Hi, we're going to build our own arc-welding robot: a six-axis arm that stands on the floor and carries a MIG torch. It's for fabrication shops that weld frames and brackets in small batches. They put the robot on a low platform beside the welding table, so the shoulder axis can't be more than 500 mm above its floor, and the fixed foot has to fit in 1,000 x 600 mm. They move it with a small hoist, so keep it under 250 kg. I expect 400 a year.

It has to carry 6 kg at the flange, with the load's centre 120 mm ahead of the flange and 100 mm off its axis, plus a 10 kg wire feeder on the forearm. Reach is 1,610 mm from the base axis to the wrist centre. The three main axes should do at least 140 deg/s and the wrist axes at least 300. The base has to turn right round with no blind sector, and the torch has to tilt at least 110 degrees each way. Repeatability should be 0.1 mm. Expect spatter, grinding dust and the odd crash, and a crash shouldn't write off a casting.

The tool side is ISO 9409-1-40-4-M6, and the foot takes M20 anchors. It runs from our existing cabinet: 400 V three-phase, six servo drives, 24 V brake outputs, one motor cable, and one data cable that brings the axis positions back over RS-485. We have machining, sheet metal, welding and assembly in house, and the usual suppliers for castings, forgings, mouldings, gears, heat treatment, coating, electronics and bought drives.

# The design

**What the torch asks of each axis**

The worst static case is the arm stretched out level. I allow 23 kg for the link arm, 27 for the forearm with its motors and 9 for the wrist, all still to be weighed. With the tool and feeder, the moment about the shoulder (A2) is 77 + 185 + 113 + 93 + 72 = 540 N m. The elbow (A3) sees about 120 N m.

In the wrist, 59 N acts at 255 mm from A5 (235 ahead, 100 aside), which is 15 N m. The head's own weight adds about 2. A4 sees the same 17 N m when the torch is bent square to the forearm. A6 sees 59 N x 0.1 m = 6 N m.

A1 carries no weight in its turning direction, but it swings about 90 kg m2 with the arm stretched. 770 N m brings that to 156 deg/s in about 0.3 s, leaving out the rotor.

**A low shoulder, with the motor on top**

A motor under the A1 reducer gives a tidy drum base. But the motor is 192 mm long and only 53 mm lies under the reducer, so with the same column the shoulder would rise from 415 to at least 554 mm. So the reducer stands straight on a low cast-iron pedestal, and the motor stands on the column and turns with it. The pedestal sits on a 20 mm steel plate whose tail carries the junction box.

The axes are set out as 260 mm forward to A2, 680 to A3, then 35 down and 670 forward to the wrist centre. That gives 260 + 680 + 671 = 1,611 mm.

**Holding the arm without a counterbalance**

A spring or gas cylinder would relieve A2, at the price of another wearing part in the spatter. A two-stage cycloidal reducer of 121:1 is rated 784 N m; I use 770, and 1,900 at peak, so 540 N m needs no help. An 8 N m motor gives 968 N m through it before losses, and 3,500 rpm gives 174 deg/s; I rate the axis at 156. A1 uses the same motor and reducer. A3 has a smaller reducer, rated 412 N m, with a 4.2 N m motor.

The reducers' own bearings are the joint bearings. At peak torque, each of the twelve M10 output screws on the 134 mm circle carries 1,900 / 0.067 / 12 = 2.4 kN of shear, which clamp friction holds: 47 kN of preload x 0.1 = 4.7 kN. The tilting moment on A1 is about 730 N m plus the column's overhang, and the reducer maker has to confirm it.

**Three drives through one forearm**

Motors at the wrist would be simplest to connect. But three of 2 kg each would add about 40 N m at the elbow, and they would put motors and cables next to the arc. I put them behind the elbow, where they balance part of the forearm, and drive the wrist through concentric shafts. No wire goes past the forearm.

The outer tube is 26/22 mm, the middle one 20/11 and the inner shaft 8. That leaves 1 and 1.5 mm of radial room. The A6 motor drives the inner shaft directly. The A4 and A5 motors sit 92.5 mm to either side and drive the tubes by 20:24 toothed belts. The outer tube drives A4's strain wave reducer directly, rated 34 N m. Inside the fork and head, bevel pairs and a belt in each cheek lead on to those of A5 and A6, rated 24 and 17 N m.

At 343, 362 and 659 deg/s the motors run at about 5,560, 5,790 and 5,490 rpm, below their 6,000. The extra turns that cancel the coupling between the axes still fit.

The inner shaft is the delicate part. Held only at its ends, it would whirl near 2,000 rpm. Two needle bearings inside the middle tube, 377 mm apart, raise that to about 6,860 rpm. Its weakest section is the 5.1 mm neck behind the spline: 0.78 N m there gives 30 MPa. The shaft is hardened bearing steel, since the needles run on it.

**Stops for a base that turns past full circle**

A fixed stop cannot allow 370 degrees. So a groove under the column picks up a pin on a slider in the pedestal, and the slider travels 17 degrees each way before it meets a buffer. A2 and A3 have lugs on the link arm that meet polyurethane blocks at the ends of steel strips. A5 meets two stud buffers. All stand 1 to 3 degrees beyond the controller's limits, so that a crash into them should cost only a buffer. That isn't shown yet: the stretched arm brings 90 x 2.72² / 2 = 333 J to A1's stop, and what the buffers and castings can take must be worked out.

**Castings at 400 a year**

The column, link arm, forearm, wrist housing, fork, covers and head are sand castings in A356. Dies would not pay at this number, and welded boxes would need a jig and long seams for every curved hub. Sand casting asks for draft, cores with firm supports, and raised pads where a cutter has to reach. Walls are 14 mm in the column, 10 in the forearm, and 13 with a 7 mm face in the link arm. Stress is low: 1,900 N m on the link arm's narrowest section, about 160 cm3, is 12 MPa, or 36 at a notch, against about 50 in fatigue.

Flat steel pieces are laser-cut from plate or sheet. Pinions are case-hardening steel, cut and then hardened. The mitre gears have straight teeth and are set with shims.

**Twelve cables past a turning column**

The sun pinion fills the A1 reducer's centre, so cables cannot go through it. The first conduit arches from the box through a ring on a swivelling stay above the A1 motor, then down to the column. The A1 and A2 leads leave there, and eight cables go on in a smaller conduit through the link arm and over the elbow.

Each motor has a brake and a resolver. A board on the side of the junction box digitises all six resolvers for the RS-485 link.

**Putting it together, and getting back in**

The A1 reducer goes into the column first, then the base is screwed on from below through the plate's 164 mm opening. Next come the A2 reducer, the large motors, the link arm and the forearm. The wrist is built on a bench and plugs onto the shafts by splines and slots. The A4 and A5 motors sit on slides with 3 mm of travel each way, and a lidded window reaches their belts. The fork belts have eccentric rollers under the covers. A1 is zeroed with a probe in a cone, A2 to A4 with the same probe in a notch, and A5 and A6 with a pin.

**Against the brief**

- Payload and feeder: met on holding torque at every axis. The loads on the reducers' bearings are to be confirmed.
- Reach: met, 1,611 mm (1,610 asked).
- Speed: met, 156 deg/s on the main axes (140 asked) and at least 343 on the wrist (300).
- Turning right round: met, ±185 degrees. The controller must still keep the arm from dropping onto its own junction box, the wrist off the column and floor, and the wrist motors off the conduit's ring.
- Torch tilt: met, ±130 degrees (110 asked).
- Shoulder height: met, 415 mm (at most 500).
- Foot: met, about 902 x 475 mm (at most 1,000 x 600) over the sockets, without cable plugs.
- Mass: 220 kg (limit 250) by estimate, to be weighed.
- Moving by hoist: missed. There are no lifting eyes, so the hoist needs slings round the robot, and a sling that slips drops it. Before release, the column must get bosses for lifting eyes, which the model doesn't have yet. Still to be worked out are the folded pose for lifting, the weighed centre of gravity in that pose, places for the eyes from which the slings clear the arm and the conduit, and the cast wall that each thread needs behind it.
- Flange and anchors: met, with four M6 on a 40 mm circle and three 22 mm holes for M20.
- Cabinet: the motor and data sockets are there, but its drives must give A1 and A2 6 A each, 18 at peak, which the buyer has yet to confirm.
- Repeatability of 0.1 mm, sealing against dust, spatter on the conduit, and crash behaviour: to be tested.

Four weak spots stay open. The arm's conduit bends to a radius of about 60 mm at the ends of travel, so that harness is a wearing part; the conduit and cable makers must allow that radius, or the loop must grow. The A5 and A6 reducers are flatter than catalogue units and are built to order, so the gear maker must confirm their ratings. The mitre teeth are not ground, which may show as backlash; its share of the 0.1 mm is to be calculated. The inner shaft runs only a fifth below its whirling speed, and that sum must be redone with the middle tube's own bending.

design.py (build123d, millimetres) builds the pieces and their assembly, and ends with product, the parts list, where each made piece names the folder of its shop programs. Its other words: bodies: what moves as one, the first standing still; joins: how the copies of a body hold; joints: a tree, each at 0 in the pose drawn; stops: copies that meet at the end of a range; couples: gears, screws, belts and cables; followers: pushed along until they touch; order: each copy with the way it comes from, and how far; show: about six seconds of the product at work; stands: false if it is held, hung or bolted down; mounted: what a wall, door or bench holds; carries: the load of its use; yearly: how many are made in a year; spec: the ratings, loads, sizes and flows of such a product; drives: what moves each axis; tools: tool points with their payload; harnesses: wires and cables with their ends, holds and runs, cut to length; tolerances: datums, sizes and fits that matter, by piece. Part 1 of 5:

FILE: design.py
"""Six-axis arc-welding robot on a flat base: 6 kg payload, 1610 mm reach."""

import math
from bisect import bisect
from collections import namedtuple
from functools import cache
from itertools import accumulate
from types import SimpleNamespace as Sizes

from build123d import *


# ---------------------------------------------------------------- words for sizes
# An outline is a list of corners (u, v) or (u, v, radius). A turned profile is a list of (radius, height) or
# (radius, height, chamfer). A Cut is a milled floor on the plane "at": a diameter or an outline, cleared "high"
# above it; "lead" is the height of a mouth with that "chamfer". Holes go down from the plane "at"; "sink" is a counterbore.
# A Notch is a 90 degree V-groove along the x of the plane "at".
LEAD_IN, SAND_DRAFT = 0.5, 1.1
Cut = namedtuple("Cut", "at shape high lead chamfer", defaults=(0, LEAD_IN))
Holes = namedtuple("Holes", "at spots d depth kind sink pitch", defaults=("drill", None, None))
Notch = namedtuple("Notch", "at depth length", defaults=(2, 4))
PITCH = {3: 0.5, 4: 0.7, 5: 0.8, 6: 1, 8: 1.25, 10: 1.5, 12: 1.75, 16: 2}
TAP_DRILL = {3: 2.5, 4: 3.3, 5: 4.2, 6: 5, 8: 6.8, 10: 8.5, 12: 10.2, 16: 14}
DRILL_POINT = 140
FIT, TIGHT, BOND = 0.02, 0.0053, 0.015  # on the radius: play of a spigot or shaft, grip of a bearing seat (k5, M6), gap for retaining compound
PIN_COLLAR = Sizes(over=1.5, thick=1.2, seat=2, deep=1.5)  # of a diamond pin, and its counterbore; diameters over the pin's
MIDDLE = [(0, 0)]
X, Y, Z = Vector(1, 0, 0), Vector(0, 1, 0), Vector(0, 0, 1)


def polar(radius, angle, centre=(0, 0)):
    return centre[0] + radius * math.cos(math.radians(angle)), centre[1] + radius * math.sin(math.radians(angle))


def collared(h):
    """The last of these holes takes a diamond pin, whose collar lies captive under the piece that it locates."""
    *plain, last = h.spots
    return [*(h._replace(spots=[spot]) for spot in plain), h._replace(spots=[last], sink=(h.d + PIN_COLLAR.seat, PIN_COLLAR.deep))]


def ring(diameter, count, first=0):
    return [polar(diameter / 2, first + 360 * k / count) for k in range(count)]


def oblong(u0, v0, u1, v1, radius=0):
    return [(u0, v0, radius), (u1, v0, radius), (u1, v1, radius), (u0, v1, radius)]


def segment(inner, outer, first, last, corners=(0, 0)):
    """The outline of a piece of a ring; an end with a corner radius stands that much beyond its angle."""
    count = math.ceil((last - first) / 60)
    half = (last - first) / count / 2
    inside, outside = ([(*polar(r / math.cos(math.radians(half)), first + (2 * k + 1) * half), r) for k in range(count)] for r in (inner, outer))
    start, end = ([(*polar(c, a + turn, polar(r, a)), c) for r in (inner, outer)] for a, c, turn in zip((first, last), corners, (-90, 90)))
    return [*start, *outside, *end[::-1], *inside[::-1]]


def both_sides(half):
    """An outline that is symmetric about its first axis."""
    return [*half, *((u, -v, *rest) for u, v, *rest in reversed(half) if v)]


def facing(way, x=0, y=0, z=0, along=None):
    return Plane((x, y, z), x_dir=along or (Y if abs(way.X) > 0.9 else X), z_dir=way)


def under(at, height=0):
    """The plane at that height of another, looking the other way."""
    return Plane(at.origin + at.z_dir * height, x_dir=at.x_dir, z_dir=-at.z_dir)


def side(y):
    """The side view (x, z) at y."""
    return facing(-Y, y=y)


# ---------------------------------------------------------------- axes
SHOULDER_X, SHOULDER_Z = 260, 415
LINK_LENGTH = 680
ELBOW_OFFSET = 35
FOREARM_LENGTH = 670
FLANGE_DISTANCE = 115
A2_POSE, A3_POSE = -116, 98
# The controller's limits. A1, A2, A3 and A5 meet polyurethane buffers 1 to 3 degrees further on; a buffer is renewed after a crash
A1_RANGE, A2_RANGE, A3_RANGE = (-185, 185), (-155, 35), (-130, 154)
A4_RANGE, A5_RANGE, A6_RANGE = (-350, 350), (-130, 130), (-350, 350)

LINK = Pos(SHOULDER_X, 0, SHOULDER_Z) * Rot(0, A2_POSE, 0)
ARM = LINK * Pos(LINK_LENGTH, 0, 0) * Rot(0, A3_POSE, 0) * Pos(0, 0, -ELBOW_OFFSET)
WRIST = ARM * Pos(FOREARM_LENGTH, 0, 0)

# ---------------------------------------------------------------- motors and main reducers
# Servo motors, from the flange face
MAIN_MOTOR = Sizes(frame=130, corner=24, length=192, flange=12, pilot=110, circle=145, screw=8, shaft=22, collar=6, reach=40,
                   key=(6, 22), end_screw=6, journal=25, bearing=(52, 15), rotor=64, stator=116,
                   round=20, sockets=((0, 108, 23), (0, 162, 17)), socket_out=82, socket_way=(0.4, 1, 0))
ELBOW_MOTOR = Sizes(frame=100, corner=17, length=170, flange=12, pilot=95, circle=115, screw=8, shaft=19, collar=6, reach=35,
                    key=(6, 18), end_screw=6, journal=25, bearing=(47, 12), rotor=48, stator=88,
                    round=10, sockets=((0, 100, 17), (0, 145, 17)), socket_out=65, socket_way=(0, 1, 0))
WRIST_MOTOR = Sizes(frame=60, corner=9, length=158, flange=8, pilot=50, circle=70, screw=5, shaft=10, collar=12, reach=24.5,
                    key=(3, 10), end_screw=4, journal=15, bearing=(32, 9), rotor=28, stator=52,
                    round=4, sockets=((-12, 140, 17), (12, 140, 17)), socket_out=45, socket_way=(0.6, 0, -1))
PILOT_HEIGHT, SOCKET_LENGTH = 3, 32
PLUGS = {17: (10.5, 52), 23: (14, 64)}  # M17 and M23: radius, length
PLUG_PINS = {"XM": {17: 7, 23: 8}, "XP": {17: 12, 23: 12}}  # inserts of the power and the resolver plugs

# Two-stage cycloidal reducers, 121:1, from the output face toward the motor
PINS, SUN_TEETH, PLANET_TEETH = 40, 17, 51
MAIN_RATIO = 1 + PINS * PLANET_TEETH // SUN_TEETH
MAIN_GEAR = Sizes(output=160, spigot=190, flange=222, front=5, flange_z=(13, 27), discs=(22, 46), back=64, planets=(67, 77),
                  race=(148, 174), pin_circle=153, pin=6, throw=1.3, crank=20, eccentric=36, post=(98, 28), centre=30, module=1.25,
                  case_bolts=ring(204, 16, 11.25), case_screw=8, output_bolts=ring(134, 12, 15), output_screw=10,
                  motor=MAIN_MOTOR, motor_z=139, seal=(35, 52, 7), seal_z=126, ports=[(0, -60)])
ELBOW_GEAR = Sizes(output=118, spigot=133, flange=159, front=5, flange_z=(13, 28), discs=(20, 38), back=51, planets=(54, 62),
                   race=(108, 124), pin_circle=112, pin=4, throw=1, crank=14, eccentric=26, post=(72, 20), centre=24, module=1,
                   case_bolts=ring(147, 16, 11.25), case_screw=6, output_bolts=ring(96, 12, 15), output_screw=8,
                   motor=ELBOW_MOTOR, motor_z=150, seal=(20, 30, 7), seal_z=76, ports=[])
O_RING_Z, O_RING_CORD, OUTPUT_THREAD, SEAL_WASHER = 6, 2.5, 18, 1
RECESS = 3  # depth of the pilot that takes a reducer's output
OIL_PORT, PORT_RING, PORT_SEAT = 6, (8, 2), (12, 1.5)  # through the main reducers' output plate
A1_AT = facing(Z, z=53)
A2_AT = facing(Y, SHOULDER_X, -60, SHOULDER_Z)
A3_AT = facing(Y, 0, -88, ELBOW_OFFSET)  # on the forearm


def reducer_seat(at, g, face, high):
    """Face, bolt ring and spigot bore for a reducer's case, with a lead-in for its O-ring."""
    deep = g.back + 2 - g.flange_z[1]
    return [Cut(under(at, g.flange_z[1]), face, high), Cut(under(at, g.back + 2), g.spigot, deep, deep, 1),
            Holes(under(at, g.flange_z[1]), g.case_bolts, g.case_screw, 19, "tap")]


def motor_seat(at, m, face, thread, high=4, deep=5, turn=0):
    """Face, pilot bore and four tapped holes for a motor."""
    return [Cut(at, face, high), Cut(at.offset(-deep), m.pilot, deep, deep), Holes(at, ring(m.circle, 4, 45 + turn), m.screw, thread, "tap")]


def oil_hole(at, depth):
    return [Cut(at, 17, 4), Holes(at, MIDDLE, 10, depth, "tap", pitch=1)]


# ---------------------------------------------------------------- base
PLATE_THICK, PLATE_EDGE = 20, 1.5
PLATE = both_sides([(335, 0, 75), (110, 172, 500), (-112, 252, 95), (-248, 118, 20), (-610, 112, 8)])
PLATE_OPENING = 164  # reaches the A1 output screws
FLOOR_BOLTS = Holes(facing(Z, z=PLATE_THICK), [(245, 0), (-122, 196), (-122, -196)], 22, PLATE_THICK)  # M20
FLOOR_PINS = Holes(facing(Z, z=PLATE_THICK), [(-165, 165), (-165, -165)], 12, PLATE_THICK, "ream")
PEDESTAL_D, PEDESTAL_TOP, PEDESTAL_FOOT, PEDESTAL_DECK = 280, 77, 32, 37
PEDESTAL_RAW = [(0, 34), (86, 34, 5), (88, 17), (140, 17), (140.5, 34), (139, PEDESTAL_TOP, 3), (116, PEDESTAL_TOP, 2), (114, 59, 3), (0, 59)]
PEDESTAL_CIRCLE, PEDESTAL_SCREWS, SCALLOP = 262, 16, 17
# A1 turns more than once round, so its stop trails: the end of a groove under the column takes the pin of a slider along,
# until the slider meets a buffer in the pedestal's far wall. Lengths in degrees
A1_STOP = Sizes(angle=101.25, radius=125, floor=46, slider=20, travel=17, buffer=28, land=20, corner=5.5, pin=(16, 40), pin_z=55, groove=16)
STOP_SLIDER, SLIDER_HIGH = segment(A1_STOP.radius - 11.7, A1_STOP.radius + 11.7, -A1_STOP.slider / 2, A1_STOP.slider / 2), 33
SLIDER_HOLE = Holes(facing(Z, z=SLIDER_HIGH), [(A1_STOP.radius, 0)], A1_STOP.pin[0], A1_STOP.floor + SLIDER_HIGH - A1_STOP.pin_z, "ream")
BASE_BUFFER, BASE_BUFFER_HIGH = segment(A1_STOP.radius - 11, A1_STOP.radius + 11, -A1_STOP.buffer, 0, (0, A1_STOP.corner)), 30
STOP_END = A1_STOP.slider / 2 + A1_STOP.travel + A1_STOP.buffer
STOP_POCKET_ARC = (A1_STOP.radius - 12, A1_STOP.radius + 12, A1_STOP.angle - STOP_END, A1_STOP.angle + STOP_END)
STOP_POCKET = Cut(facing(Z, z=A1_STOP.floor), segment(*STOP_POCKET_ARC, (A1_STOP.corner,) * 2), PEDESTAL_TOP + 1 - A1_STOP.floor)
STOP_WALL = [(z, segment(128, 161 - draft, A1_STOP.angle - 52, A1_STOP.angle + 52, (14 - draft,) * 2))
             for z, draft in ((PEDESTAL_RAW[2][1], 0.5), (PEDESTAL_RAW[0][1], 0), (PEDESTAL_TOP, 1.2))]
PEDESTAL_ANGLES = [360 * (k + 0.5) / PEDESTAL_SCREWS for k in range(PEDESTAL_SCREWS)]
SCALLOP_ANGLES = [a for a in PEDESTAL_ANGLES if abs(a - A1_STOP.angle) > STOP_END]
PEDESTAL_BOLTS, STOP_WALL_BOLTS = (Holes(facing(Z, z=z), spots, 9, z - PLATE_THICK, sink=(15, 2)) for z, spots in (
    (PEDESTAL_FOOT + 2, [polar(PEDESTAL_CIRCLE / 2, a) for a in SCALLOP_ANGLES]), (PEDESTAL_TOP, [polar(150, a) for a in PEDESTAL_ANGLES if a not in SCALLOP_ANGLES])))
PEDESTAL_PINS = Holes(facing(-Z, z=PLATE_THICK), ring(204, 2), 10, 12, "ream")
A1_DRAIN = facing(-Y, 0, -138, 45)
PEDESTAL_PORT = Holes(A1_AT, MAIN_GEAR.ports, OIL_PORT, 8, sink=PORT_SEAT)
PEDESTAL_DRAIN = [*oil_hole(A1_DRAIN, 10), Holes(A1_DRAIN, MIDDLE, 7, 80)]  # from the floor of the A1 reducer
PEDESTAL_BELOW = [Cut(facing(-Z, z=PLATE_THICK), 330, 4), Cut(facing(-Z, z=PEDESTAL_DECK), 160, 4)]
PEDESTAL_ABOVE = [Cut(A1_AT.offset(RECESS), 227, 6), Cut(A1_AT, MAIN_GEAR.output, RECESS, RECESS),
                  Holes(A1_AT, MAIN_GEAR.output_bolts, 11, A1_AT.origin.Z - PEDESTAL_DECK), PEDESTAL_BOLTS]
POST_X, POST_D, POST_HEIGHT, POST_THREAD = -212, 30, 113, 16
EARTH_SPOT, LUG_THICK, WASHER_THICK, PEDESTAL_EARTH = (-275, -95), 1, 0.7, facing(-X, -138, 0, 36)
LUG_BEND, LUG_RISE = 7.5, 30  # the ring terminals' barrels are bent up
LUG_BARREL = Pos(LUG_BEND, 0, LUG_THICK / 2) * Rot(0, -LUG_RISE, 0) * facing(X, 9, 0, 2).location
PEDESTAL_SIDE = [Cut(PEDESTAL_EARTH, 28, 6), Holes(PEDESTAL_EARTH, MIDDLE, 6, 14, "tap")]

# ---------------------------------------------------------------- column
# Rows: z, rear x, front x, depth toward -y at rear and front, depth toward +y at rear and front, fullness. The +y side
COLUMN_ROWS = [(154, -168, 208, 166, 152, 164, 160, 2.2), (168, -147, 202, 150, 128, 146, 142, 2.2), (184, -137, 217, 143, 104, 138, 136, 2.3),
               (205, -133, 243, 141, 80, 134, 132, 2.4), (245, -131, 295, 139, 48, 130, 126, 2.6), (300, -124, 341, 135, 28, 124, 118, 3),
               (360, -85, 382, 114, 20, 114, 112, 3.4), (415, 10, 396, 62, 22, 106, 108, 3.8), (455, 100, 390, 33, 27, 103, 106, 4),
               (483, 139, 378, 28, 27, 103, 104, 4), (511, 164, 356, 26, 26, 100, 100, 3.8), (533, 192, 328, 23, 23, 84, 84, 3.2),
               (546, 225, 295, 16, 16, 56, 56, 2.6), (551, 250, 270, 7, 7, 22, 22, 2.2)]
COLUMN_WALL = 14
COLUMN_BACK = [(-150, 255), (10, 322), (146, 510)]  # the hollow sweep behind the shoulder
SKIRT_R, HUB_R = 265, 140
HUB = [(0, 72), (HUB_R, 72), (HUB_R, 134, 8), (HUB_R + 24, 145), (0, 145)]
SKIRT_RIM = [(0, 125), (SKIRT_R - 30, 125), (SKIRT_R, 145, 5), (SKIRT_R, 157, 5), (SKIRT_R - 30, 177), (0, 177)]
SKIRT = [(-275, 139), (0, 135), (204, 137), (208, 146), (275, 149), (275, 161), (0, 165), (-275, 163)]  # (x, z) on the middle; it thins toward the sides
DISH = [(0, 28), (134, 28, 10), (186, -30, 60), (215, -110), (0, -110)]  # room for the link arm's hub, about A2
SHOULDER_RING = [(0, 24), (131, 24), (133, 58), (104, 58, 6), (104, 142), (0, 142)]
A1_POT = [(0, 100), (112, 100), (102, 142, 5), (0, 142)]
A1_OIL_ROOM = [(0, 10), (91, 10), (91, 68, 3), (119, 68, 10), (119, 97, 10), (86, 97, 5), (84, 115, 8), (18, 115), (18, 142), (0, 142)]
A2_OIL_ROOM = [(0, 10), (91, 10), (91, 115, 10), (18, 115), (18, 142), (0, 142)]
MOTOR_HOLLOW = [(0, 142), (92, 142, 3), (95, 190), (0, 190)]  # the A2 motor stands in it
COLUMN_FLOOR = 170
MOTOR_WELL = oblong(-112, -86, 88, 86, 50)
CABLE_GAP = oblong(-52, 215, 52, 330, 20)  # in the well's rear wall, (y, z)
COLUMN_RIBS = [(92, 248, 52, 88, -82, -88), (196, 190, 62, 92, -52, -58)]  # x, z, angle, length, y at foot and top
RIB_HALF = 17
HOLDER_RISE, HOLDER_SEAT = 36, 6
CONDUIT, ARM_CONDUIT = 43, 39  # bores of the clamps: twelve cables come from the box, and eight go on from the skirt
SKIRT_PAD_Z = 166
SKIRT_PADS = [(-68, -22, -200), (-136, -88, -190), (-256, -145, 44), (-256, -145, -44), (-204, -176, 140)]  # x, x, y of the outer end
SKIRT_HOLDERS = [(-45, -180, -12), (-112, -163, -18)]  # x, y, heading
# The conduit from the box comes down aslant into a clamp on the far wall, clear of the A2 motor
WALL_HOLDER = facing(Y, -25, 146, 242, along=X.rotate(Axis.Y, -32))
COLUMN_EARTHS = [(-190, 100), (-190, 126)]
GUARD_X, GUARD_WIDTH, GUARD_THICK = -158, 80, 6
GUARD_BOLTS, TIE_SPOT = [(-186, -24), (-186, 24)], (-172, 20, 212)
GAUGE_BLOCK_AT = facing(Z, -238, 0, SKIRT_PAD_Z)
GAUGE_BLOCK_BOLTS = [(0, -24), (0, 24)]
SHOULDER_LUG, SHOULDER_GAUGE = [(248, 535), (304, 535), (292, 583, 6), (256, 583, 6)], facing(Y, 274, 15, 568)
# The three cycloidal reducers and the two bevel gear rooms of the wrist run in gear oil ISO VG 150, three quarters full; each has plugs to fill and to drain it
COLUMN_PLUGS = [facing(Z, -79, 0, 192), *(facing(Y, SHOULDER_X - 33 * hand, 79, SHOULDER_Z + 72 * hand) for hand in (1, -1)), facing(Y, 0, HUB_R - 1, 127)]
MAIN_MOTOR_FACE, A2_MOTOR_TURN = oblong(-68, -68, 68, 68, 22), 65


def pinion_way(at, g, through):
    """The lip seal's seat and the hole behind it."""
    return [Cut(at.offset(g.seal_z), g.seal[1], 8, 8), Cut(at.offset(g.seal_z - through), g.seal[1] - 6, through)]


COLUMN_BELOW = reducer_seat(A1_AT, MAIN_GEAR, 2 * HUB_R + 6, 7)
STOP_GROOVE_ARC = (A1_STOP.radius - 9, A1_STOP.radius + 9, A1_STOP.land / 2 - 180 - A1_STOP.angle, 180 - A1_STOP.land / 2 - A1_STOP.angle)
STOP_GROOVE = Cut(under(A1_AT, MAIN_GEAR.flange_z[1] + A1_STOP.groove), segment(*STOP_GROOVE_ARC, (8.2, 8.2)), A1_STOP.groove)
GAUGE_BLOCK_PINS = Holes(GAUGE_BLOCK_AT, [(22, -24), (22, 24)], 5, 10, "ream")
COLUMN_ABOVE = [*motor_seat(A1_AT.offset(MAIN_GEAR.motor_z), MAIN_MOTOR, MAIN_MOTOR_FACE, 16), *pinion_way(A1_AT, MAIN_GEAR, 13), *oil_hole(COLUMN_PLUGS[0], 36),
                *(Cut(facing(Z, x, y, SKIRT_PAD_Z), oblong(-36, -25, 36, 25, 11), 6) for x, y, _ in SKIRT_HOLDERS),
                Cut(facing(Z, z=SKIRT_PAD_Z), oblong(-264, -52, -154, 52, 11), 6), Cut(facing(Z, z=SKIRT_PAD_Z), oblong(-216, 86, -164, 148, 11), 6),
                Holes(facing(Z, z=SKIRT_PAD_Z), [h[:2] for h in SKIRT_HOLDERS] + COLUMN_EARTHS, 6, 15, "tap"), *collared(GAUGE_BLOCK_PINS),
                Holes(facing(Z, z=SKIRT_PAD_Z), GUARD_BOLTS, 8, 18, "tap"), Holes(GAUGE_BLOCK_AT, GAUGE_BLOCK_BOLTS, 6, 14, "tap"),
                Holes(facing(Z, z=SKIRT_PAD_Z), [(POST_X, 0)], 5, 28)]
# Stop strips: radii, first and last angle in the side view, thickness, and the angles of screws and dowels on their circle.
# A buffer lies against each end, on a shoulder screw that stands "pin" degrees from it; it is so many degrees long, or ends in a half round
# about that screw. sink: depth of the heads
SHOULDER_STRIP = Sizes(inner=113, outer=136, start=191, end=289, thick=20, circle=122, screws=(197, 226, 254, 283), dowels=(211, 269), buffer=24, pin=5, sink=(0, 0))
ELBOW_STRIP = Sizes(inner=81, outer=103, start=-3.5, end=27.5, thick=15, circle=92, screws=(12,), dowels=(2.5, 21.5), buffer=None, pin=7, sink=(9, 5))
STRIP_PIN_DEEP = 15
SHOULDER_FACE = under(A2_AT, MAIN_GEAR.flange_z[1])


def stop_holes(s, at):
    """In the casting: for the strip's screws, its dowels, and the buffers' screws."""
    studs = math.hypot(*buffer_hole(s).spots[0])
    return [Holes(at, [polar(radius, a) for a in angles], *hole) for radius, angles, hole in
            ((s.circle, s.screws, (8, 17, "tap")), (s.circle, s.dowels, (8, STRIP_PIN_DEEP, "ream")), (studs, (s.start - s.pin, s.end + s.pin), (5, 11, "tap")))]


def stop_seat(s, at):
    bolts, pins, studs = stop_holes(s, at)
    return [bolts, *collared(pins), studs]


def strip_holes(s):
    bolts, pins, _ = stop_holes(s, facing(Z, z=s.thick))
    return [Holes(bolts.at, bolts.spots, 9, s.thick, sink=(14, s.sink[0]) if s.sink[0] else None), pins._replace(depth=s.thick)]


def buffer_outline(s):
    half = (s.outer - s.inner) / 2
    tip = buffer_hole(s).spots[0][1] + half
    return segment(s.inner, s.outer, 0, s.buffer) if s.buffer else [(s.inner, 0), (s.outer, 0), (s.outer, tip, half), (s.inner, tip, half)]


def buffer_hole(s):
    return Holes(facing(Z, z=s.thick), [(s.circle, s.circle * math.tan(math.radians(s.pin)))], 6, s.thick, sink=(11, s.sink[1]) if s.sink[1] else None)


COLUMN_NEAR = [*reducer_seat(A2_AT, MAIN_GEAR, 276, 4), *stop_seat(SHOULDER_STRIP, SHOULDER_FACE)]
COLUMN_FAR = [*motor_seat(A2_AT.offset(MAIN_GEAR.motor_z), MAIN_MOTOR, 178, 16, turn=A2_MOTOR_TURN), *pinion_way(A2_AT, MAIN_GEAR, 13),
              Cut(SHOULDER_GAUGE, 18, 3), Holes(SHOULDER_GAUGE, MIDDLE, 8, 36, "tap"), *(oil_hole(at.offset(2), 38)[1] for at in COLUMN_PLUGS[1:]),
              Cut(WALL_HOLDER, 38, 4), Holes(WALL_HOLDER, MIDDLE, 6, 13, "tap")]

# ---------------------------------------------------------------- link arm: x from A2 to A3
LINK_HUBS = (104, 85)
LINK_WAIST = [(110, 91), (240, 79), (400, 74), (540, 70), (610, 75)]  # x, half width
LINK_FACE = [(-112, -97), (-50, -101), (10, -114), (75, -140), (150, -161), (270, -172), (480, -175), (595, -171), (675, -150), (730, -119), (772, -105)]  # x, y
LINK_BACK = [(-112, -64), (130, -64, 600), (420, -77, 600), (772, -77)]
LINK_PARTING, LINK_DRAFT, LINK_EDGE = -84, 3, 12
LINK_WALL, LINK_SKIN = 13, 7  # back and sides, face
# A scoop across the back's rear edge clears the column while the arm crushes the rear A2 buffer: (x, height over its floor)
LINK_SCOOP, SCOOP_LENGTH = [(110, 25), (146, 0, 30), (184, 0, 30), (230, 25)], 70
SCOOP_AT = facing(Z.rotate(Axis.X, 28), 0, -55, 31)
LINK_WINDOWS = [((0, 79), (90, 53)), ((686, 64), (642, 43))]  # two circles each: x, radius
LINK_A2, LINK_A3 = facing(Y, 0, A2_AT.origin.Y), facing(Y, LINK_LENGTH, A3_AT.origin.Y)
LINK_FLOORS = (16, 14)
LINK_A3_FLOOR = [(540, -70), (540, -88), (620, -105, 40), (790, -105), (790, -70)]  # (x, y): the back wall thickens into the A3 seat
LINK_LUGS = [(0, segment(113.5, 136, -8.5, 8.5, (3, 3)), -34.5), (LINK_LENGTH, segment(87, 108, 175, 185, (3, 3)), -61.5)]  # meet the buffers: axis, outline, y
# The conduit's clamp stands on the lid of a hand hole in the arm's back
LINK_HATCH, HATCH_DEEP, CLAMP_POST, LINK_CLAMP_TURN = facing(Y, 360, -73, -12), 19, 18, -12
HATCH_LID, HATCH_THICK, HATCH_BOLTS = oblong(-75, -40, 75, 40, 10), 3, [(u, v) for u in (-67, 67) for v in (-28, 28)]
HATCH_EARTHS = [(-24, 25), (24, 25)]
HATCH_SEAT = [Cut(LINK_HATCH, oblong(-80, -45, 80, 45, 11), 7), Cut(LINK_HATCH.offset(-HATCH_DEEP), oblong(-60, -35, 60, 35, 25), HATCH_DEEP),
              Holes(LINK_HATCH, HATCH_BOLTS, 5, 14, "tap")]
LINK_INNER = [Cut(LINK_A2.offset(RECESS), 200, 4), Cut(LINK_A2, MAIN_GEAR.output, RECESS, RECESS),
              Cut(LINK_A3.offset(RECESS), 172, 9), Cut(LINK_A3, ELBOW_GEAR.output, RECESS, RECESS),
              Holes(LINK_A2, MAIN_GEAR.output_bolts, 11, LINK_FLOORS[0] + 3), Holes(LINK_A3, ELBOW_GEAR.output_bolts, 9, LINK_FLOORS[1] + 3)]
LINK_OUTER = [Cut(under(LINK_A2, -LINK_FLOORS[0]), 156, 4), Cut(under(LINK_A3, -LINK_FLOORS[1]), 114, 4)]
LINK_PORT = Holes(LINK_A2, MAIN_GEAR.ports, *PORT_SEAT)  # an O-ring shuts the A2 reducer's port

# ---------------------------------------------------------------- forearm: x along A4, from under A3
MOTOR_PITCH = 92.5
WRIST_MOTORS = {"A4": facing(-X, -135, 0, -MOTOR_PITCH), "A5": facing(-X, -151, 0, MOTOR_PITCH), "A6": facing(-X, -165)}
# The A4 and A5 motors stand on slides, which go in 3 to take the belt and out to tension it
SLIDE, SLIDE_THICK, SLIDE_TRAVEL = oblong(-42, -37, 42, 37, 5), 6, 3
SLIDE_BOLTS = [(u, v) for u in (-36, 36) for v in (-28, 28)]
SLIDE_SLOTS = [oblong(u - 3, v - SLIDE_TRAVEL - 3, u + 3, v + SLIDE_TRAVEL + 3, 3) for u, v in SLIDE_BOLTS]
SLIDE_SEAT = motor_seat(facing(Z, z=SLIDE_THICK), WRIST_MOTOR, SLIDE, SLIDE_THICK, deep=SLIDE_THICK)[1:]
SLIDES = {axis: WRIST_MOTORS[axis].offset(-SLIDE_THICK) for axis in ("A4", "A5")}
BELT_CASE = [(-148, 128, 5), (-148, 46, 5), (-168, 40, 5), (-168, -38, 5), (-132, -45, 5), (-132, -128, 5), (-70, -128, 40), (70, -40, 10), (0, 122, 10)]
BELT_ROOM = [(-138, 120, 8), (-138, 39, 8), (-155, 32, 5), (-155, -30, 5), (-122, -36, 8), (-122, -120, 8), (-72, -120, 32), (50, -42, 10), (-10, 114, 10)]
# A window in the far wall reaches the tubes' pulleys and both belts
BELT_LID_AT, BELT_LID_THICK, BELT_LID_BOLTS = facing(Y, y=43), 2, [(-155, 18), (-155, -18), (-120, -67), (-116, 34.5)]
BELT_LID = [(-163, 33, 5), (-163, -34, 5), (-143, -41, 5), (-143, -73, 5), (-106, -73, 5), (-106, 43, 5)]
BELT_WINDOW = [Cut(BELT_LID_AT, oblong(-180, -86, -105, 56, 11), 3), Cut(BELT_LID_AT.offset(-12), [(-148, 27, 7), (-148, -6, 7), (-133, -60, 7), (-112, -60, 7), (-112, 27, 7)], 12),
               Holes(BELT_LID_AT, BELT_LID_BOLTS, 4, 7, "tap")]
FOREARM_EARTH = facing(Y, -112, 48, 104)
BELT_CASE_HALF, FOREARM_WALL = 42, 10
ELBOW_DRUM = [(0, 25), (101, 25), (103, 88), (100, 135, 25), (76, 153, 4), (0, 153)]  # about A3
DRUM_ROOM = [(0, 86), (19, 86, 2), (20, 72, 3), (76, 72, 5), (77, 52, 4), (93, 52, 4), (95, 88), (92, 130, 14), (70, 136), (0, 136)]
ELBOW_OIL_ROOM = [(0, 10), (63.5, 10), (63.5, 66, 2), (0, 66)]
# Rows: x, lowest z, highest z, half width, fullness
TUBE_ROWS = [(40, -58, 112, 50, 2.6), (85, -56, 88, 53, 2.4), (120, -55, 67, 54, 2.2), (160, -54, 57, 54, 2.1), (240, -53, 54, 53, 2),
             (320, -52, 52, 52, 2), (350, -54, 54, 54, 2), (370, -60, 60, 60, 2), (388, -68, 68, 68, 2)]
WRIST_FACE, WRIST_FLANGE_D, WRIST_PILOT = facing(X, 398), 138, 100
WRIST_BOLTS, WRIST_PIN = ring(122, 8, 22.5), Holes(WRIST_FACE, [(0, 61)], 5, 10, "ream")
BULKHEAD = (-99, -84, 27)  # x, x, half height
TUBE_BEARING_X, TUBE_MOUTH, DRUM_MOUTH = -89, 82, 64
FOREARM_RIB, FOREARM_RIB_HALF = [(140, 40), (268, 40), (190, 71, 4), (184, 61), (140, 62)], 17
# The elbow clamp points back across the forearm, so that the conduit rolls round A3 in one wide loop. Its middle, and its angles from x and from level
ELBOW_CLAMP = Sizes(x=138, y=-42, z=104, heading=148, rise=15)
# The bracket's upright stands behind the clamp; its x runs along its foot, and the clamp stands BRACKET_SHIFT off its middle
BRACKET_THICK, BRACKET_WIDTH, BRACKET_FOOT, BRACKET_HIGH, BRACKET_SHIFT, BRACKET_Z = 6, 70, 30, 70, 17, 58
BRACKET_AT = Plane(Pos(ELBOW_CLAMP.x, ELBOW_CLAMP.y, BRACKET_Z) * Rot(0, 0, ELBOW_CLAMP.heading - 90) * Pos(HOLDER_RISE, -BRACKET_SHIFT))
BRACKET_CLIP, BRACKET_TOP_CLIP = 17, 9  # the near corners of foot and upright are cut off
BRACKET_BOLTS = [(20, 26), (20, 2)]
BRACKET_SEAT = [(-8, -38, 7), (14, -38, 7), (32, -20, 7), (32, 42, 7), (-8, 42, 7)]
LOAD_PADS = [facing(Z, -108, 0, 138), facing(Z, -38, 0, 138), facing(Z, 288, 0, 56)]  # take the wire feeder
ELBOW_FACE = under(A3_AT, ELBOW_GEAR.flange_z[1])
ELBOW_PLUGS = [facing(Vector(u, 0, v), 0, -32, ELBOW_OFFSET, along=Y).offset(100.5) for u, v in (polar(1, 90), polar(1, -58))]
ELBOW_PORTS = [oil_hole(at.offset(3), 42)[1] for at in ELBOW_PLUGS]
STRAP_BOLTS, STRAP_PINS = [(131, -6), (139, 8)], Holes(ELBOW_FACE, [(117, -5), (117, 15)], 4, 8, "ream")
STRAP_BOSS = [(90, -16), (139, -21, 16), (156, -2, 16), (150, 23, 12), (90, 26)]
REAR_HOLDER = facing(Y, -50, 62, 110)
FOREARM_NEAR = [*reducer_seat(A3_AT, ELBOW_GEAR, oblong(-106, -106, 158, 106, 40), 4),
                *stop_seat(ELBOW_STRIP, ELBOW_FACE), Holes(ELBOW_FACE, STRAP_BOLTS, 6, 15, "tap"), *collared(STRAP_PINS)]
FOREARM_FAR = [*motor_seat(A3_AT.offset(ELBOW_GEAR.motor_z), ELBOW_MOTOR, 170, 18), Cut(A3_AT.offset(ELBOW_GEAR.seal_z + 8), 44, 3),
               *pinion_way(A3_AT, ELBOW_GEAR, 11), Cut(REAR_HOLDER, 48, 4), Holes(REAR_HOLDER, MIDDLE, 6, 13, "tap"),
               *BELT_WINDOW, Cut(FOREARM_EARTH, 30, 4), Holes(FOREARM_EARTH, MIDDLE, 6, 11.5, "tap")]
FOREARM_REAR = [*motor_seat(WRIST_MOTORS["A6"], WRIST_MOTOR, oblong(-56, -43, 56, 43, 11), 17, 6, 11),
                *(cut for at in SLIDES.values() for cut in (Cut(at, oblong(-56, -41, 56, 41, 11), 6), Cut(at.offset(-11), 50, 11), Holes(at, SLIDE_BOLTS, 5, 11, "tap"))),
                Cut(facing(-X, TUBE_BEARING_X - 7), 44, 4), Cut(facing(-X, TUBE_BEARING_X), 37 + 2 * BOND, 7, 7), Cut(facing(-X, BULKHEAD[1] + 1), 33, 6)]
FOREARM_FRONT = [Cut(WRIST_FACE, WRIST_FLANGE_D + 6, 6), Cut(WRIST_FACE.offset(-7), WRIST_PILOT, 7, 7), Holes(WRIST_FACE, WRIST_BOLTS, 6, 12, "tap"), *collared(WRIST_PIN)]
FOREARM_TOP = [*(cut for at in LOAD_PADS for cut in (Cut(at, 34, 4), Holes(at, MIDDLE, 8, 12, "tap"))),
               Cut(BRACKET_AT, BRACKET_SEAT, 14), Holes(BRACKET_AT, BRACKET_BOLTS, 6, 15, "tap")]

# ---------------------------------------------------------------- fork and head: x from A5
FORK_BASE_X, FORK_BASE_D, FORK_FLANGE = -180, 112, 12
CHEEK_R, CHEEK_IN, CHEEK_SEAT, CHEEK_OUT, COVER_OUT = 46, 34, 41, 50, 69
CHEEK_WAIST = [(-40, 37), (-62, 35), (-105, 39), (-150, 43)]  # x, half height
CHEEK_END_X = -167
THROAT = [(-56, 0, 30), (-106, 60), (70, 60), (70, -60), (-106, -60)]  # the head swings here
A5_BUFFER = Sizes(d=20, high=10, stud=6)  # in the throat, where the head's nose comes
A5_BUFFER_SPOT, A5_BUFFER_WAY = polar(50.5, A5_RANGE[1] + 90, polar(73, A5_RANGE[1])), polar(1, A5_RANGE[1] - 90)
A5_BUFFERS = [facing(Vector(A5_BUFFER_WAY[0], 0, hand * A5_BUFFER_WAY[1]), A5_BUFFER_SPOT[0], 0, hand * A5_BUFFER_SPOT[1], along=Y) for hand in (1, -1)]
A5_BUFFER_SEATS = [[Cut(at, A5_BUFFER.d + 2, A5_BUFFER.high), Holes(at, MIDDLE, 6, A5_BUFFER.stud + 0.5, "tap")] for at in A5_BUFFERS]
# A roller on an eccentric bush presses on the back of each fork belt, and takes up 1 of its length either way
ROLLERS, ROLLER_THROW = {"A5": (-76, 11), "A6": (-76, 12)}, 2
A5_APEX, A6_APEX = -135, -125  # of the bevel pairs in the fork
GEAR_ROOM, HOLDER_D, HOLDER_BOLTS = 44, 35, ring(46, 4, 45)
FORK_CIRCLE = 97
FORK_BOLTS = [polar(FORK_CIRCLE / 2, a) for middle in (90, 270) for a in (middle - 27, middle - 15, middle + 15, middle + 27)]
FORK_PIN, A4_GAUGE = Holes(facing(-X, FORK_BASE_X), [(0, -FORK_CIRCLE / 2)], 4, 8, "ream"), facing(X, FORK_BASE_X + FORK_FLANGE, 0, -FORK_CIRCLE / 2)
FORK_PLUGS = [facing(way, -118).offset(40.5) for way in (Z, -Z)]
FORK_PORTS = [oil_hole(at, 23) for at in FORK_PLUGS]
HEAD_PLUGS = [facing(Vector(u, 0, v), along=Y).offset(34.5) for u, v in (polar(1, 120), polar(1, -120))]
HEAD_PORTS = [oil_hole(at.offset(2), 19)[1] for at in HEAD_PLUGS]
# A5 and A6 are zeroed with a pin of 3 through two reamed holes: cheek and head, nose cap and flange
ZERO_PIN, A5_ZERO = 3, [(-30.5, 0)]
COVER_BOLTS = [(41, 0), polar(41, 74), polar(41, -74), (-84, 31), (-84, -31), (-152, 34), (-152, -34)]
BELT_POCKET = both_sides([(36.2, 36.2, 36), (-14, 36.2, 30), (-40, 26, 20), (-92, 26, 20), (-112, 29, 20), (-163, 29, 27)])
FLAT_GEAR = Sizes(hub=44, body=56, flange=70, flange_z=(15, 19), back=21, bolts=ring(63, 8, 22.5))  # strain wave units of A5 and A6
HEAD_HALF, HEAD_R, HEAD_ROOM, HEAD_WALL_Y = 33, 36, 42, (18, 26)
NOSE = [(0, 0), (31, 0), (32, 52, 30), (39, 70, 20), (39, 88), (0, 88)]
NOSE_END, NOSE_D = 83, 78
A5_AT = facing(Y, y=HEAD_WALL_Y[1])
A6_AT = facing(-X, 95)
A5_BOLTS, A6_BOLTS = ring(27, 8), ring(36, 12, 15)
A5_PINS, A6_PINS = (Holes(facing(-Z), [spot], 4, 5.5) for spot in (polar(18, 22.5), (11, 0)))  # a spigot centres each reducer's output, and a diamond pin times it
HEAD_PIN = Holes(A5_AT, [(u, -v) for u, v in A5_PINS.spots], A5_PINS.d, 5, "ream")
NOSE_PIN = Holes(facing(X, NOSE_END), [(37, 0)], 2, 4, "ream")
HOLDERS = {"A5 cross": facing(Y, A5_APEX), "A6 cross": facing(-Y, A6_APEX), "A6 idler": facing(-Y), "A6 input": facing(X)}  # from each apex outward


def holder_seat(at, deep, thread=10):
    return [Cut(at.offset(CHEEK_SEAT - deep), HOLDER_D, deep, deep), Holes(at.offset(CHEEK_SEAT), HOLDER_BOLTS, 3, thread, "tap")]


def cheek_cuts(way, roller):
    at = facing(way)
    return [Cut(at.offset(CHEEK_OUT), oblong(CHEEK_END_X - 1, -66, 60, 66, 11), 8), Cut(at.offset(CHEEK_SEAT), BELT_POCKET, CHEEK_OUT - CHEEK_SEAT),
            Holes(at.offset(CHEEK_OUT), COVER_BOLTS, 4, 9, "tap"), Holes(at.offset(CHEEK_SEAT), [(roller[0] - ROLLER_THROW, roller[1])], 5, 13, "tap")]


def fork_edge_cuts(way):
    """Half of the gap between the cheeks, and the pocket for the screw heads."""
    return [Cut(facing(way).offset(-1), oblong(-52, -CHEEK_IN, 62, CHEEK_IN, 9), 52),
            Cut(facing(way).offset(38.5), oblong(FORK_BASE_X + FORK_FLANGE, -33, -136, 33, 6), 18)]


FORK_FAR = [*cheek_cuts(Y, ROLLERS["A5"]), *holder_seat(HOLDERS["A5 cross"], 30), Cut(facing(Y, y=30), FLAT_GEAR.body, 11, 11),
            Holes(facing(Y, y=CHEEK_SEAT), FLAT_GEAR.bolts, 3, 10, "tap")]
FORK_NEAR = [*cheek_cuts(-Y, ROLLERS["A6"]), *holder_seat(HOLDERS["A6 cross"], 30), *holder_seat(HOLDERS["A6 idler"], 11),
             Holes(side(-CHEEK_SEAT), A5_ZERO, ZERO_PIN, 8, "ream")]
FORK_REAR = [Cut(facing(-X, FORK_BASE_X), FORK_BASE_D + 6, 5), Cut(facing(-X, A6_APEX + 22), GEAR_ROOM, 77, 77),
             Cut(facing(-X, A6_APEX + 32), 24 + 2 * BOND, 10, 10), Cut(facing(-X, A6_APEX + 36), 21, 4),
             Holes(facing(-X, FORK_BASE_X), FORK_BOLTS, 5.5, FORK_FLANGE + 1), *collared(FORK_PIN), Holes(under(A4_GAUGE, -FORK_FLANGE), MIDDLE, 8, FORK_FLANGE + 3, "tap")]
HEAD_FAR = [Cut(facing(Y, y=HEAD_HALF), 2 * HEAD_R + 6, 4), Cut(A5_AT.offset(RECESS), FLAT_GEAR.body + 2, 4), Cut(A5_AT, FLAT_GEAR.hub, RECESS, RECESS),
            *collared(HEAD_PIN)]
HEAD_NEAR = [Cut(side(-HEAD_HALF), 2 * HEAD_R + 6, 4), Cut(side(7 - HEAD_HALF), 47 + 2 * BOND, 7, 7), Cut(side(HEAD_WALL_Y[0]), HEAD_ROOM, 44),
             Holes(side(HEAD_WALL_Y[0]), A5_BOLTS, 4.5, 8, sink=(8, 4)), Holes(side(-HEAD_HALF), A5_ZERO, ZERO_PIN, 6, "ream")]
HEAD_FRONT = [Cut(facing(X, NOSE_END), NOSE_D + 6, 5), Cut(under(A6_AT, FLAT_GEAR.flange_z[1]), FLAT_GEAR.flange, 7, 7),
              Cut(facing(X, CHEEK_SEAT), 55, 35), *holder_seat(HOLDERS["A6 input"], 31),
              Holes(under(A6_AT, FLAT_GEAR.flange_z[1]), FLAT_GEAR.bolts, 3, 8, "tap"), NOSE_PIN]
COVER_SEAT = 63
COVER_INNER = [Cut(facing(-Z), oblong(CHEEK_END_X - 4, -52, 52, 52, 11), 3)]
COVER_OUTER = [Holes(facing(Z, z=COVER_OUT - CHEEK_OUT), COVER_BOLTS, 4.5, COVER_OUT - CHEEK_OUT, sink=(8, COVER_OUT - COVER_SEAT))]
COVER_ROOM, COVER_WALL, COVER_STOCK = oblong(-160, -26, 26, 26, 25), 4, 2

# ---------------------------------------------------------------- wrist drive train
BELT_PITCH, BELT_WIDTH, BELT_BACK, BELT_CORD = 5, 9, 1.7, 0.57  # HTD 5M
SMALL_TEETH, LARGE_TEETH, GROOVE, GROOVE_DEPTH, TEETH_WIDE = 20, 24, 3.2, 2.2, 10
A4_RATIO, A5_RATIO, A6_RATIO = 81, -80, -50
BEVEL_MODULE, BEVEL_TEETH, BEVEL_BACKLASH = 2, 16, 0.16
BEVEL_PHASE = 90 / BEVEL_TEETH
BEVEL_BLANK = [(10, 12.8), (12.4, 10.4), (17, 14.25), (17, 15), (12, 20)]  # (radius, distance from the apex)
SPUR_BACKLASH = 0.08
SMALL_SHAFT, SMALL_KEY, KEYSEAT_DEPTH, SMALL_KEYWAY = 10, (3, 10), 1.8, 6.4  # DIN 6885
PULLEY_SEAT = 47  # from the wrist's middle
PULLEY = [(5, 0, 0.3), (7.4, 0), (7.4, 2), (17.5, 2), (17.5, 3), (15.35, 3), (15.35, 13), (5, 13, 0.3)]
PULLEY_LENGTH, RIM_D, RIM_THICK = 13, 35, 1.5
A4_PULLEY = [(14, 0, 0.3), (18.53, 0), (18.53, 10), (16, 10), (16, 23, 0.5), (14, 23), (14, 24), (12.5, 24, 0.3), (12.5, 11), (13 + BOND, 11), (13 + BOND, 5.5, 0.3), (14, 5.5)]
A5_PULLEY = [(8.5, 0, 0.3), (18.53, 0), (18.53, 10), (13, 10), (13, 21, 0.5), (9.8, 21), (9.8, 22), (8.5, 22, 0.3)]
A4_PULLEY_X, A5_PULLEY_X = (WRIST_MOTORS[a].origin.X + WRIST_MOTOR.collar + 3 for a in ("A4", "A5"))
SET_SCREW_Z, SET_FLAT = 16, 0.4
A4_TUBE = Sizes(x=-108, length=537, outside=26, bore=22, seat=25, seat_length=19, ring=7, pulley=A4_PULLEY_X, hub=32)
A5_TUBE = Sizes(x=-125, length=635, outside=20, bore=11, seat=17, seat_length=16, ring=5, pulley=A5_PULLEY_X, hub=26)
DRIVE_SLOT = (6, 7)
# Both inner shafts plug into their pinions with involute splines that fit on their flanks; the hob runs out in a neck behind each
SPLINE_MODULE, SPLINE_ANGLE, SPLINE_BACKLASH = 0.5, 25, 0.06
TUBE_SPLINE, SHAFT_SPLINE = Sizes(teeth=31, length=15, neck=7), Sizes(teeth=13, length=20, neck=7)
TUBE_PINION_BORE, SHAFT_PINION_BORE = (SPLINE_MODULE * (s.teeth - 1) for s in (TUBE_SPLINE, SHAFT_SPLINE))
# Each mitre gear is set to its mate with a shim, chosen in steps of 0.05 by backlash and contact pattern: under a holder's flange, or behind the gear
HOLDER_SHIM, PINION_SHIM = 0.5, 0.3
PINION_SHIMS = {"Tube pinion shim": (20, 23, PINION_SHIM), "Shaft pinion shim": (15, 17, PINION_SHIM)}
TUBE_PILOT = (17, 28.6)  # centres the A5 tube in its pinion
A6_SHAFT_X, A6_SHAFT_D, A6_SHAFT_LENGTH, SHAFT_KEY_Z = -140, 8, 717, 7.5
SHAFT_KEY, SHAFT_KEYSEAT_DEPTH, SHAFT_KEYWAY, KEYWAY_TURN = (2, 10), 1.2, 5, 90  # DIN 6885; in the coupling this keyway is turned away from the motor's
# The A6 shaft runs in two sealed needle bearings, each this deep in the A5 tube: both stay under their whirling speeds
NEEDLE_BEARING, NEEDLE_DEPTH = (8, 12, 12), 135
NEEDLE_FIT = (0.03, 0.05)  # play on the shaft, and oversize of the drawn cup before it is pressed in
# Seals of the bevel gear rooms. Shaft seals: bore, outside, width. O-rings: bore and cord; their groove's diameter, from and to
WRIST_SEALS = {"Shaft seal": (8, 12, 3), "Pinion seal": (16, 22, 3), "Hub seal": (20, 28, 4), "Head seal": (35, 42, 4)}
SEAL_TRACK = (12, 16, 14)  # a hardened ring between a cross pinion's bearings
Gland = namedtuple("Gland", "ring d z0 z1")
HOLDER_GLAND, HUB_GLAND = Gland((32, 1.5), 32.7, 36, 38.1), Gland((41, 1.5), 41.7, 22, 24.1)
TUBE_GLAND, FLANGE_GLAND = Gland((15, 1), 15.4, A5_TUBE.length - 25.5, A5_TUBE.length - 24.1), Gland((47, 2), 47, 4, 6.7)
ECCENTRIC = [(0, 0), (9.8, 0, 0.5), (9.8, 7.5, 0.5), (7.5, 7.5), (7.5, 9), (6 + TIGHT, 9), (6 + TIGHT, 19, 0.3), (0, 19)]
ECCENTRIC_HEX, ROLLER_Z, ECCENTRIC_HOLE = (17, 0, 7.5), 9, Holes(facing(Z, z=19), [(-ROLLER_THROW, 0)], 5.3, 19)
COUPLING = [(5, 0, 0.3), (8, 0, 0.3), (8, 26.5, 0.3), (5, 26.5, 0.3)]

SHAFT_COUPLING = [*COUPLING[:3], (A6_SHAFT_D / 2, COUPLING[2][1], 0.3), (A6_SHAFT_D / 2, 13), (5, 13)]
COUPLING_SCREW, SHAFT_SCREW = (Holes(facing(-X, -8, 0, z), MIDDLE, 3, deep, "tap") for z, deep in ((6, 4), (20, 5)))  # the second holds the A6 shaft endways
CROSS_PINION = [(0, 12.8), *BEVEL_BLANK, (7.3, 20), (7.3, 21), (6 + TIGHT, 21), (6 + TIGHT, 46.8, 0.3), (5 - FIT / 2, 46.8), (5 - FIT / 2, 59.5, 0.3), (0, 59.5)]
PINION_KEY_Z, PINION_END = 53, Holes(facing(Z, z=59.5), MIDDLE, 4, 10, "tap")
TUBE_PINION = [(TUBE_PINION_BORE / 2, 12.8), *BEVEL_BLANK, (11.6, 20), (11.6, 21 - PINION_SHIM), (10 + TIGHT, 21 - PINION_SHIM), (10 + TIGHT, 53, 0.5),
               (TUBE_PILOT[0] / 2, 53, 0.6), (TUBE_PILOT[0] / 2, 46), (TUBE_PINION_BORE / 2, 44)]
CIRCLIP_GROOVE = (19, 49, 50.3)  # DIN 471
SHAFT_PINION = [(SHAFT_PINION_BORE / 2, 12.8, 1), *BEVEL_BLANK, (11.6, 20), (11.6, 22 - PINION_SHIM), (7.5 + TIGHT, 22 - PINION_SHIM), (7.5 + TIGHT, 33, 0.5),
                (SHAFT_PINION_BORE / 2, 33)]
HOLDER_BORE, HOLDER_FLANGE, HOLDER_UNDER = 12 - TIGHT, 27, CHEEK_SEAT + HOLDER_SHIM
HOLDER_SHOULDER = 40.8  # the outer bearing seats on the seal track, and stands clear of this shoulder
GEAR_HOLDER = [(HOLDER_BORE, 21, 0.4), ((HOLDER_D - FIT) / 2, 21, 0.5), ((HOLDER_D - FIT) / 2, HOLDER_UNDER), (HOLDER_FLANGE, HOLDER_UNDER), (HOLDER_FLANGE, 45, 0.4),
               (15, 45), (15, PULLEY_SEAT), (HOLDER_BORE, PULLEY_SEAT, 0.4), (HOLDER_BORE, HOLDER_SHOULDER), (11, HOLDER_SHOULDER, 0.3), (11, 27, 0.3), (HOLDER_BORE, 27)]
GEAR_HOLDER_HOLES, SHIM_BORE = Holes(facing(Z, z=45), HOLDER_BOLTS, 3.4, 4), HOLDER_D + 0.4
BEARINGS = {"6802": (15, 24, 5), "6803": (17, 26, 5), "6804": (20, 32, 7), "6805": (25, 37, 7), "6901": (12, 24, 6), "3901": (12, 24, 10), "61807": (35, 47, 7)}

# ---------------------------------------------------------------- wrist housing, hub, nose and flange
HOLLOW_GEAR = Sizes(output=70, flange=90, flange_z=(26, 42), back=60, bore=21, bolts=ring(81, 8, 22.5), output_bolts=ring(60, 8, 22.5))  # A4
A4_AT, A4_SEAL = facing(-X, 478), (70, 85, 8)
WRIST_HOUSING = [(45, -5, 0.5), (50 - FIT, -5, 0.5), (50 - FIT, 0), (69, 0, 1), (69, 20, -3), (55.5, 20), (55.5, 76, -2),
                 (42.5, 76, 0.5), (42.5, 68), (36, 68), (36, 54), (45, 54)]
HOUSING_FRONT = [Holes(facing(Z, z=20), WRIST_BOLTS, 6.6, 20), Holes(facing(Z, z=20), WRIST_PIN.spots, WRIST_PIN.d, 20, "ream")]
A4_NOTCH = Notch(facing(Z, 0, -FORK_CIRCLE / 2, 76, along=Y))
HOUSING_REAR = [Holes(facing(-Z, z=54), HOLLOW_GEAR.bolts, 4, 10.5, "tap")]
HOUSING_PLUGS = [facing(X, 54, 0, 60), facing(-Y, 0, -54, 60)]  # grease in and out, for the A4 bearing and seal; the strain wave gears are greased for life
HOUSING_SIDES = [oil_hole(at, 19) for at in HOUSING_PLUGS]
HUB_X, HUB_BORE = 475, 16 + BOND
A4_HUB = [(35, 0, 0.5), (53.5, 0, 1), (53.5, 15, 1), (22 - FIT, 15), (22 - FIT, 39, 0.5),
          (HUB_BORE, 39, 0.4), (HUB_BORE, 32), (14, 32, 0.3), (14, 18), (HUB_BORE, 18), (HUB_BORE, 3, 0.4), (35, 3)]
HUB_HOLES = [Holes(facing(Z, z=15), HOLLOW_GEAR.output_bolts, 4.5, 12, sink=(8, 5)), Holes(facing(Z, z=15), FORK_BOLTS, 5, 15, "tap"),
             Holes(facing(Z, z=15), [(0, FORK_CIRCLE / 2)], FORK_PIN.d, 15, "ream"), Holes(facing(Z, z=15), [(0, -FORK_CIRCLE / 2)], 4.5, 15)]
CAP_X = 80
NOSE_CAP = [(28.3, 0, 0.3), (35 - FIT, 0, 0.3), (35 - FIT, 3.2), (39, 3.2), (39, 29, -8), (25.2, 29, 0.8), (25.2, 12), (28.3, 12)]
CAP_HOLES = Holes(facing(Z, z=29), FLAT_GEAR.bolts, 3.4, 29, sink=(6, 14))
CAP_PINS = [Holes(facing(-Z, z=3.2), NOSE_PIN.spots, NOSE_PIN.d + 0.05, 4.5, "ream"), Holes(facing(Y, 0, NOSE_D / 2, 21), MIDDLE, ZERO_PIN, 15, "ream")]
FLANGE_THICK = 23
TOOL_FLANGE = [(0, RECESS), (22, RECESS), (22, 0, 0.4), (25, 0, 0.4), (25, FLANGE_THICK, 0.5), (12.5, FLANGE_THICK, 0.4), (12.5, 13), (0, 13)]  # ISO 9409-1-40-4-M6
FLANGE_BOLTS = [A6_BOLTS[k] for k in (0, 5, 6, 8, 9, 11)]  # those between the tool's holes
FLANGE_HOLES = [Holes(facing(Z, z=FLANGE_THICK), FLANGE_BOLTS, 4.5, FLANGE_THICK - RECESS, sink=(8, 10)), Holes(facing(Z, z=FLANGE_THICK), ring(40, 4, 45), 6, 10, "tap"),
                Holes(facing(Z, z=FLANGE_THICK), [(0, 20)], 6, 7, "ream")]
FLANGE_PINS = [*collared(Holes(facing(-Z, z=RECESS), A6_PINS.spots, A6_PINS.d, HEAD_PIN.depth, "ream")), Holes(facing(Y, 0, 25, 9), MIDDLE, ZERO_PIN, 5, "ream")]
# A1 to A4 are zeroed with a probe that screws onto a cartridge: its sprung feeler runs in the reamed bore and finds the root of a V-notch on the next link
CARTRIDGE = [(1.5, -10), (4, -10, 0.8), (4, -2), (3.1, -2), (3.1, 0), (7, 0), (7, 8, 0.5), (5.5, 8), (5.5, 14, 1), (1.5, 14)]
CARTRIDGE_FLATS, POST_CONE = (12, 2, 8), 2.5
A2_GAUGED, A3_GAUGED = -90, -125  # where the feelers meet their notches
GAUGE_BLOCK, GAUGE_BLOCK_HIGH = oblong(-20, -34, 37, 34, 6), 15
GAUGE_BLOCK_HOLES = [Holes(facing(Z, z=GAUGE_BLOCK_HIGH), GAUGE_BLOCK_BOLTS, 6.6, GAUGE_BLOCK_HIGH),
                     Holes(facing(Z, z=GAUGE_BLOCK_HIGH), [(POST_X - GAUGE_BLOCK_AT.origin.X, 0)], 8, GAUGE_BLOCK_HIGH, "tap"),
                     GAUGE_BLOCK_PINS._replace(at=facing(Z, z=GAUGE_BLOCK_HIGH), depth=GAUGE_BLOCK_HIGH)]
POST = [(0, -19.5), (POST_THREAD / 2, -19.5, 1.3), (POST_THREAD / 2, -3.5), (6.6, -3.5), (6.6, 0), (POST_D / 2, 0), (POST_D / 2, POST_HEIGHT, 1),
        (POST_CONE, POST_HEIGHT), (0, POST_HEIGHT - POST_CONE)]
POST_FLATS = (24, 14)

# ---------------------------------------------------------------- sheet metal: lines run along the middle of the sheet, as (x, z)
BOX_SHEET, BOX_RADIUS, BOX_HALF = 3, 3, 85
BOX_FRONT, BOX_REAR, BOX_TOP = -371, -582, 236
BOX_LINE = [(BOX_FRONT, PLATE_THICK), (BOX_FRONT, BOX_TOP), (BOX_REAR + 24, BOX_TOP), (BOX_REAR, BOX_TOP - 24), (BOX_REAR, PLATE_THICK)]
BOX_FOOT, BOX_FOOT_BOLTS, BOX_BOLT_Y = 25, (-390, -470, -560), 101
HOOD_AT, HOOD_TILT, HOOD_SIZE, HOOD_POST, HOOD_SHEET = (-480, 135), -25, 150, 75, 1.5
HOOD_GASKET, HOOD_GAP = Sizes(outside=oblong(-77, -77, 77, 77, 3), inside=oblong(-70, -70, 70, 70, 3), thick=3), 2  # closed-cell foam
HOOD_DEEP, HOOD_WALL = HOOD_POST + HOOD_SHEET - HOOD_GAP, HOOD_SIZE / 2 - HOOD_SHEET - 0.1
BOX_FLOOR, BOX_FLOOR_Z = oblong(BOX_REAR + BOX_SHEET / 2, BOX_SHEET - BOX_HALF, BOX_FRONT - BOX_SHEET / 2, BOX_HALF - BOX_SHEET), 27
# The sockets stand on a panel, which is wired outside the box and then shuts its back
BOX_BACK, BOX_OPENING = facing(-X, BOX_REAR - BOX_SHEET / 2, 0, 119), oblong(-59, -72, 59, 72, 6)
PANEL, PANEL_BOLTS = oblong(-77, -86, 77, 86, 6), [(u, v) for u in (-68, 68) for v in (-77, 0, 77)]
PANEL_GASKET, PANEL_GAP = Sizes(outside=PANEL, inside=BOX_OPENING, thick=2), 1.7
PANEL_AT = BOX_BACK.offset(PANEL_GAP)
PANEL_X = PANEL_AT.origin.X - BOX_SHEET
HOOD_BOLTS, BOARD_BOLTS = ring(172, 4, 45), [(u, v) for u in (-56, 56) for v in (-34, 34)]
BOX_WINDOW = oblong(-48, -48, 48, 48, 10)
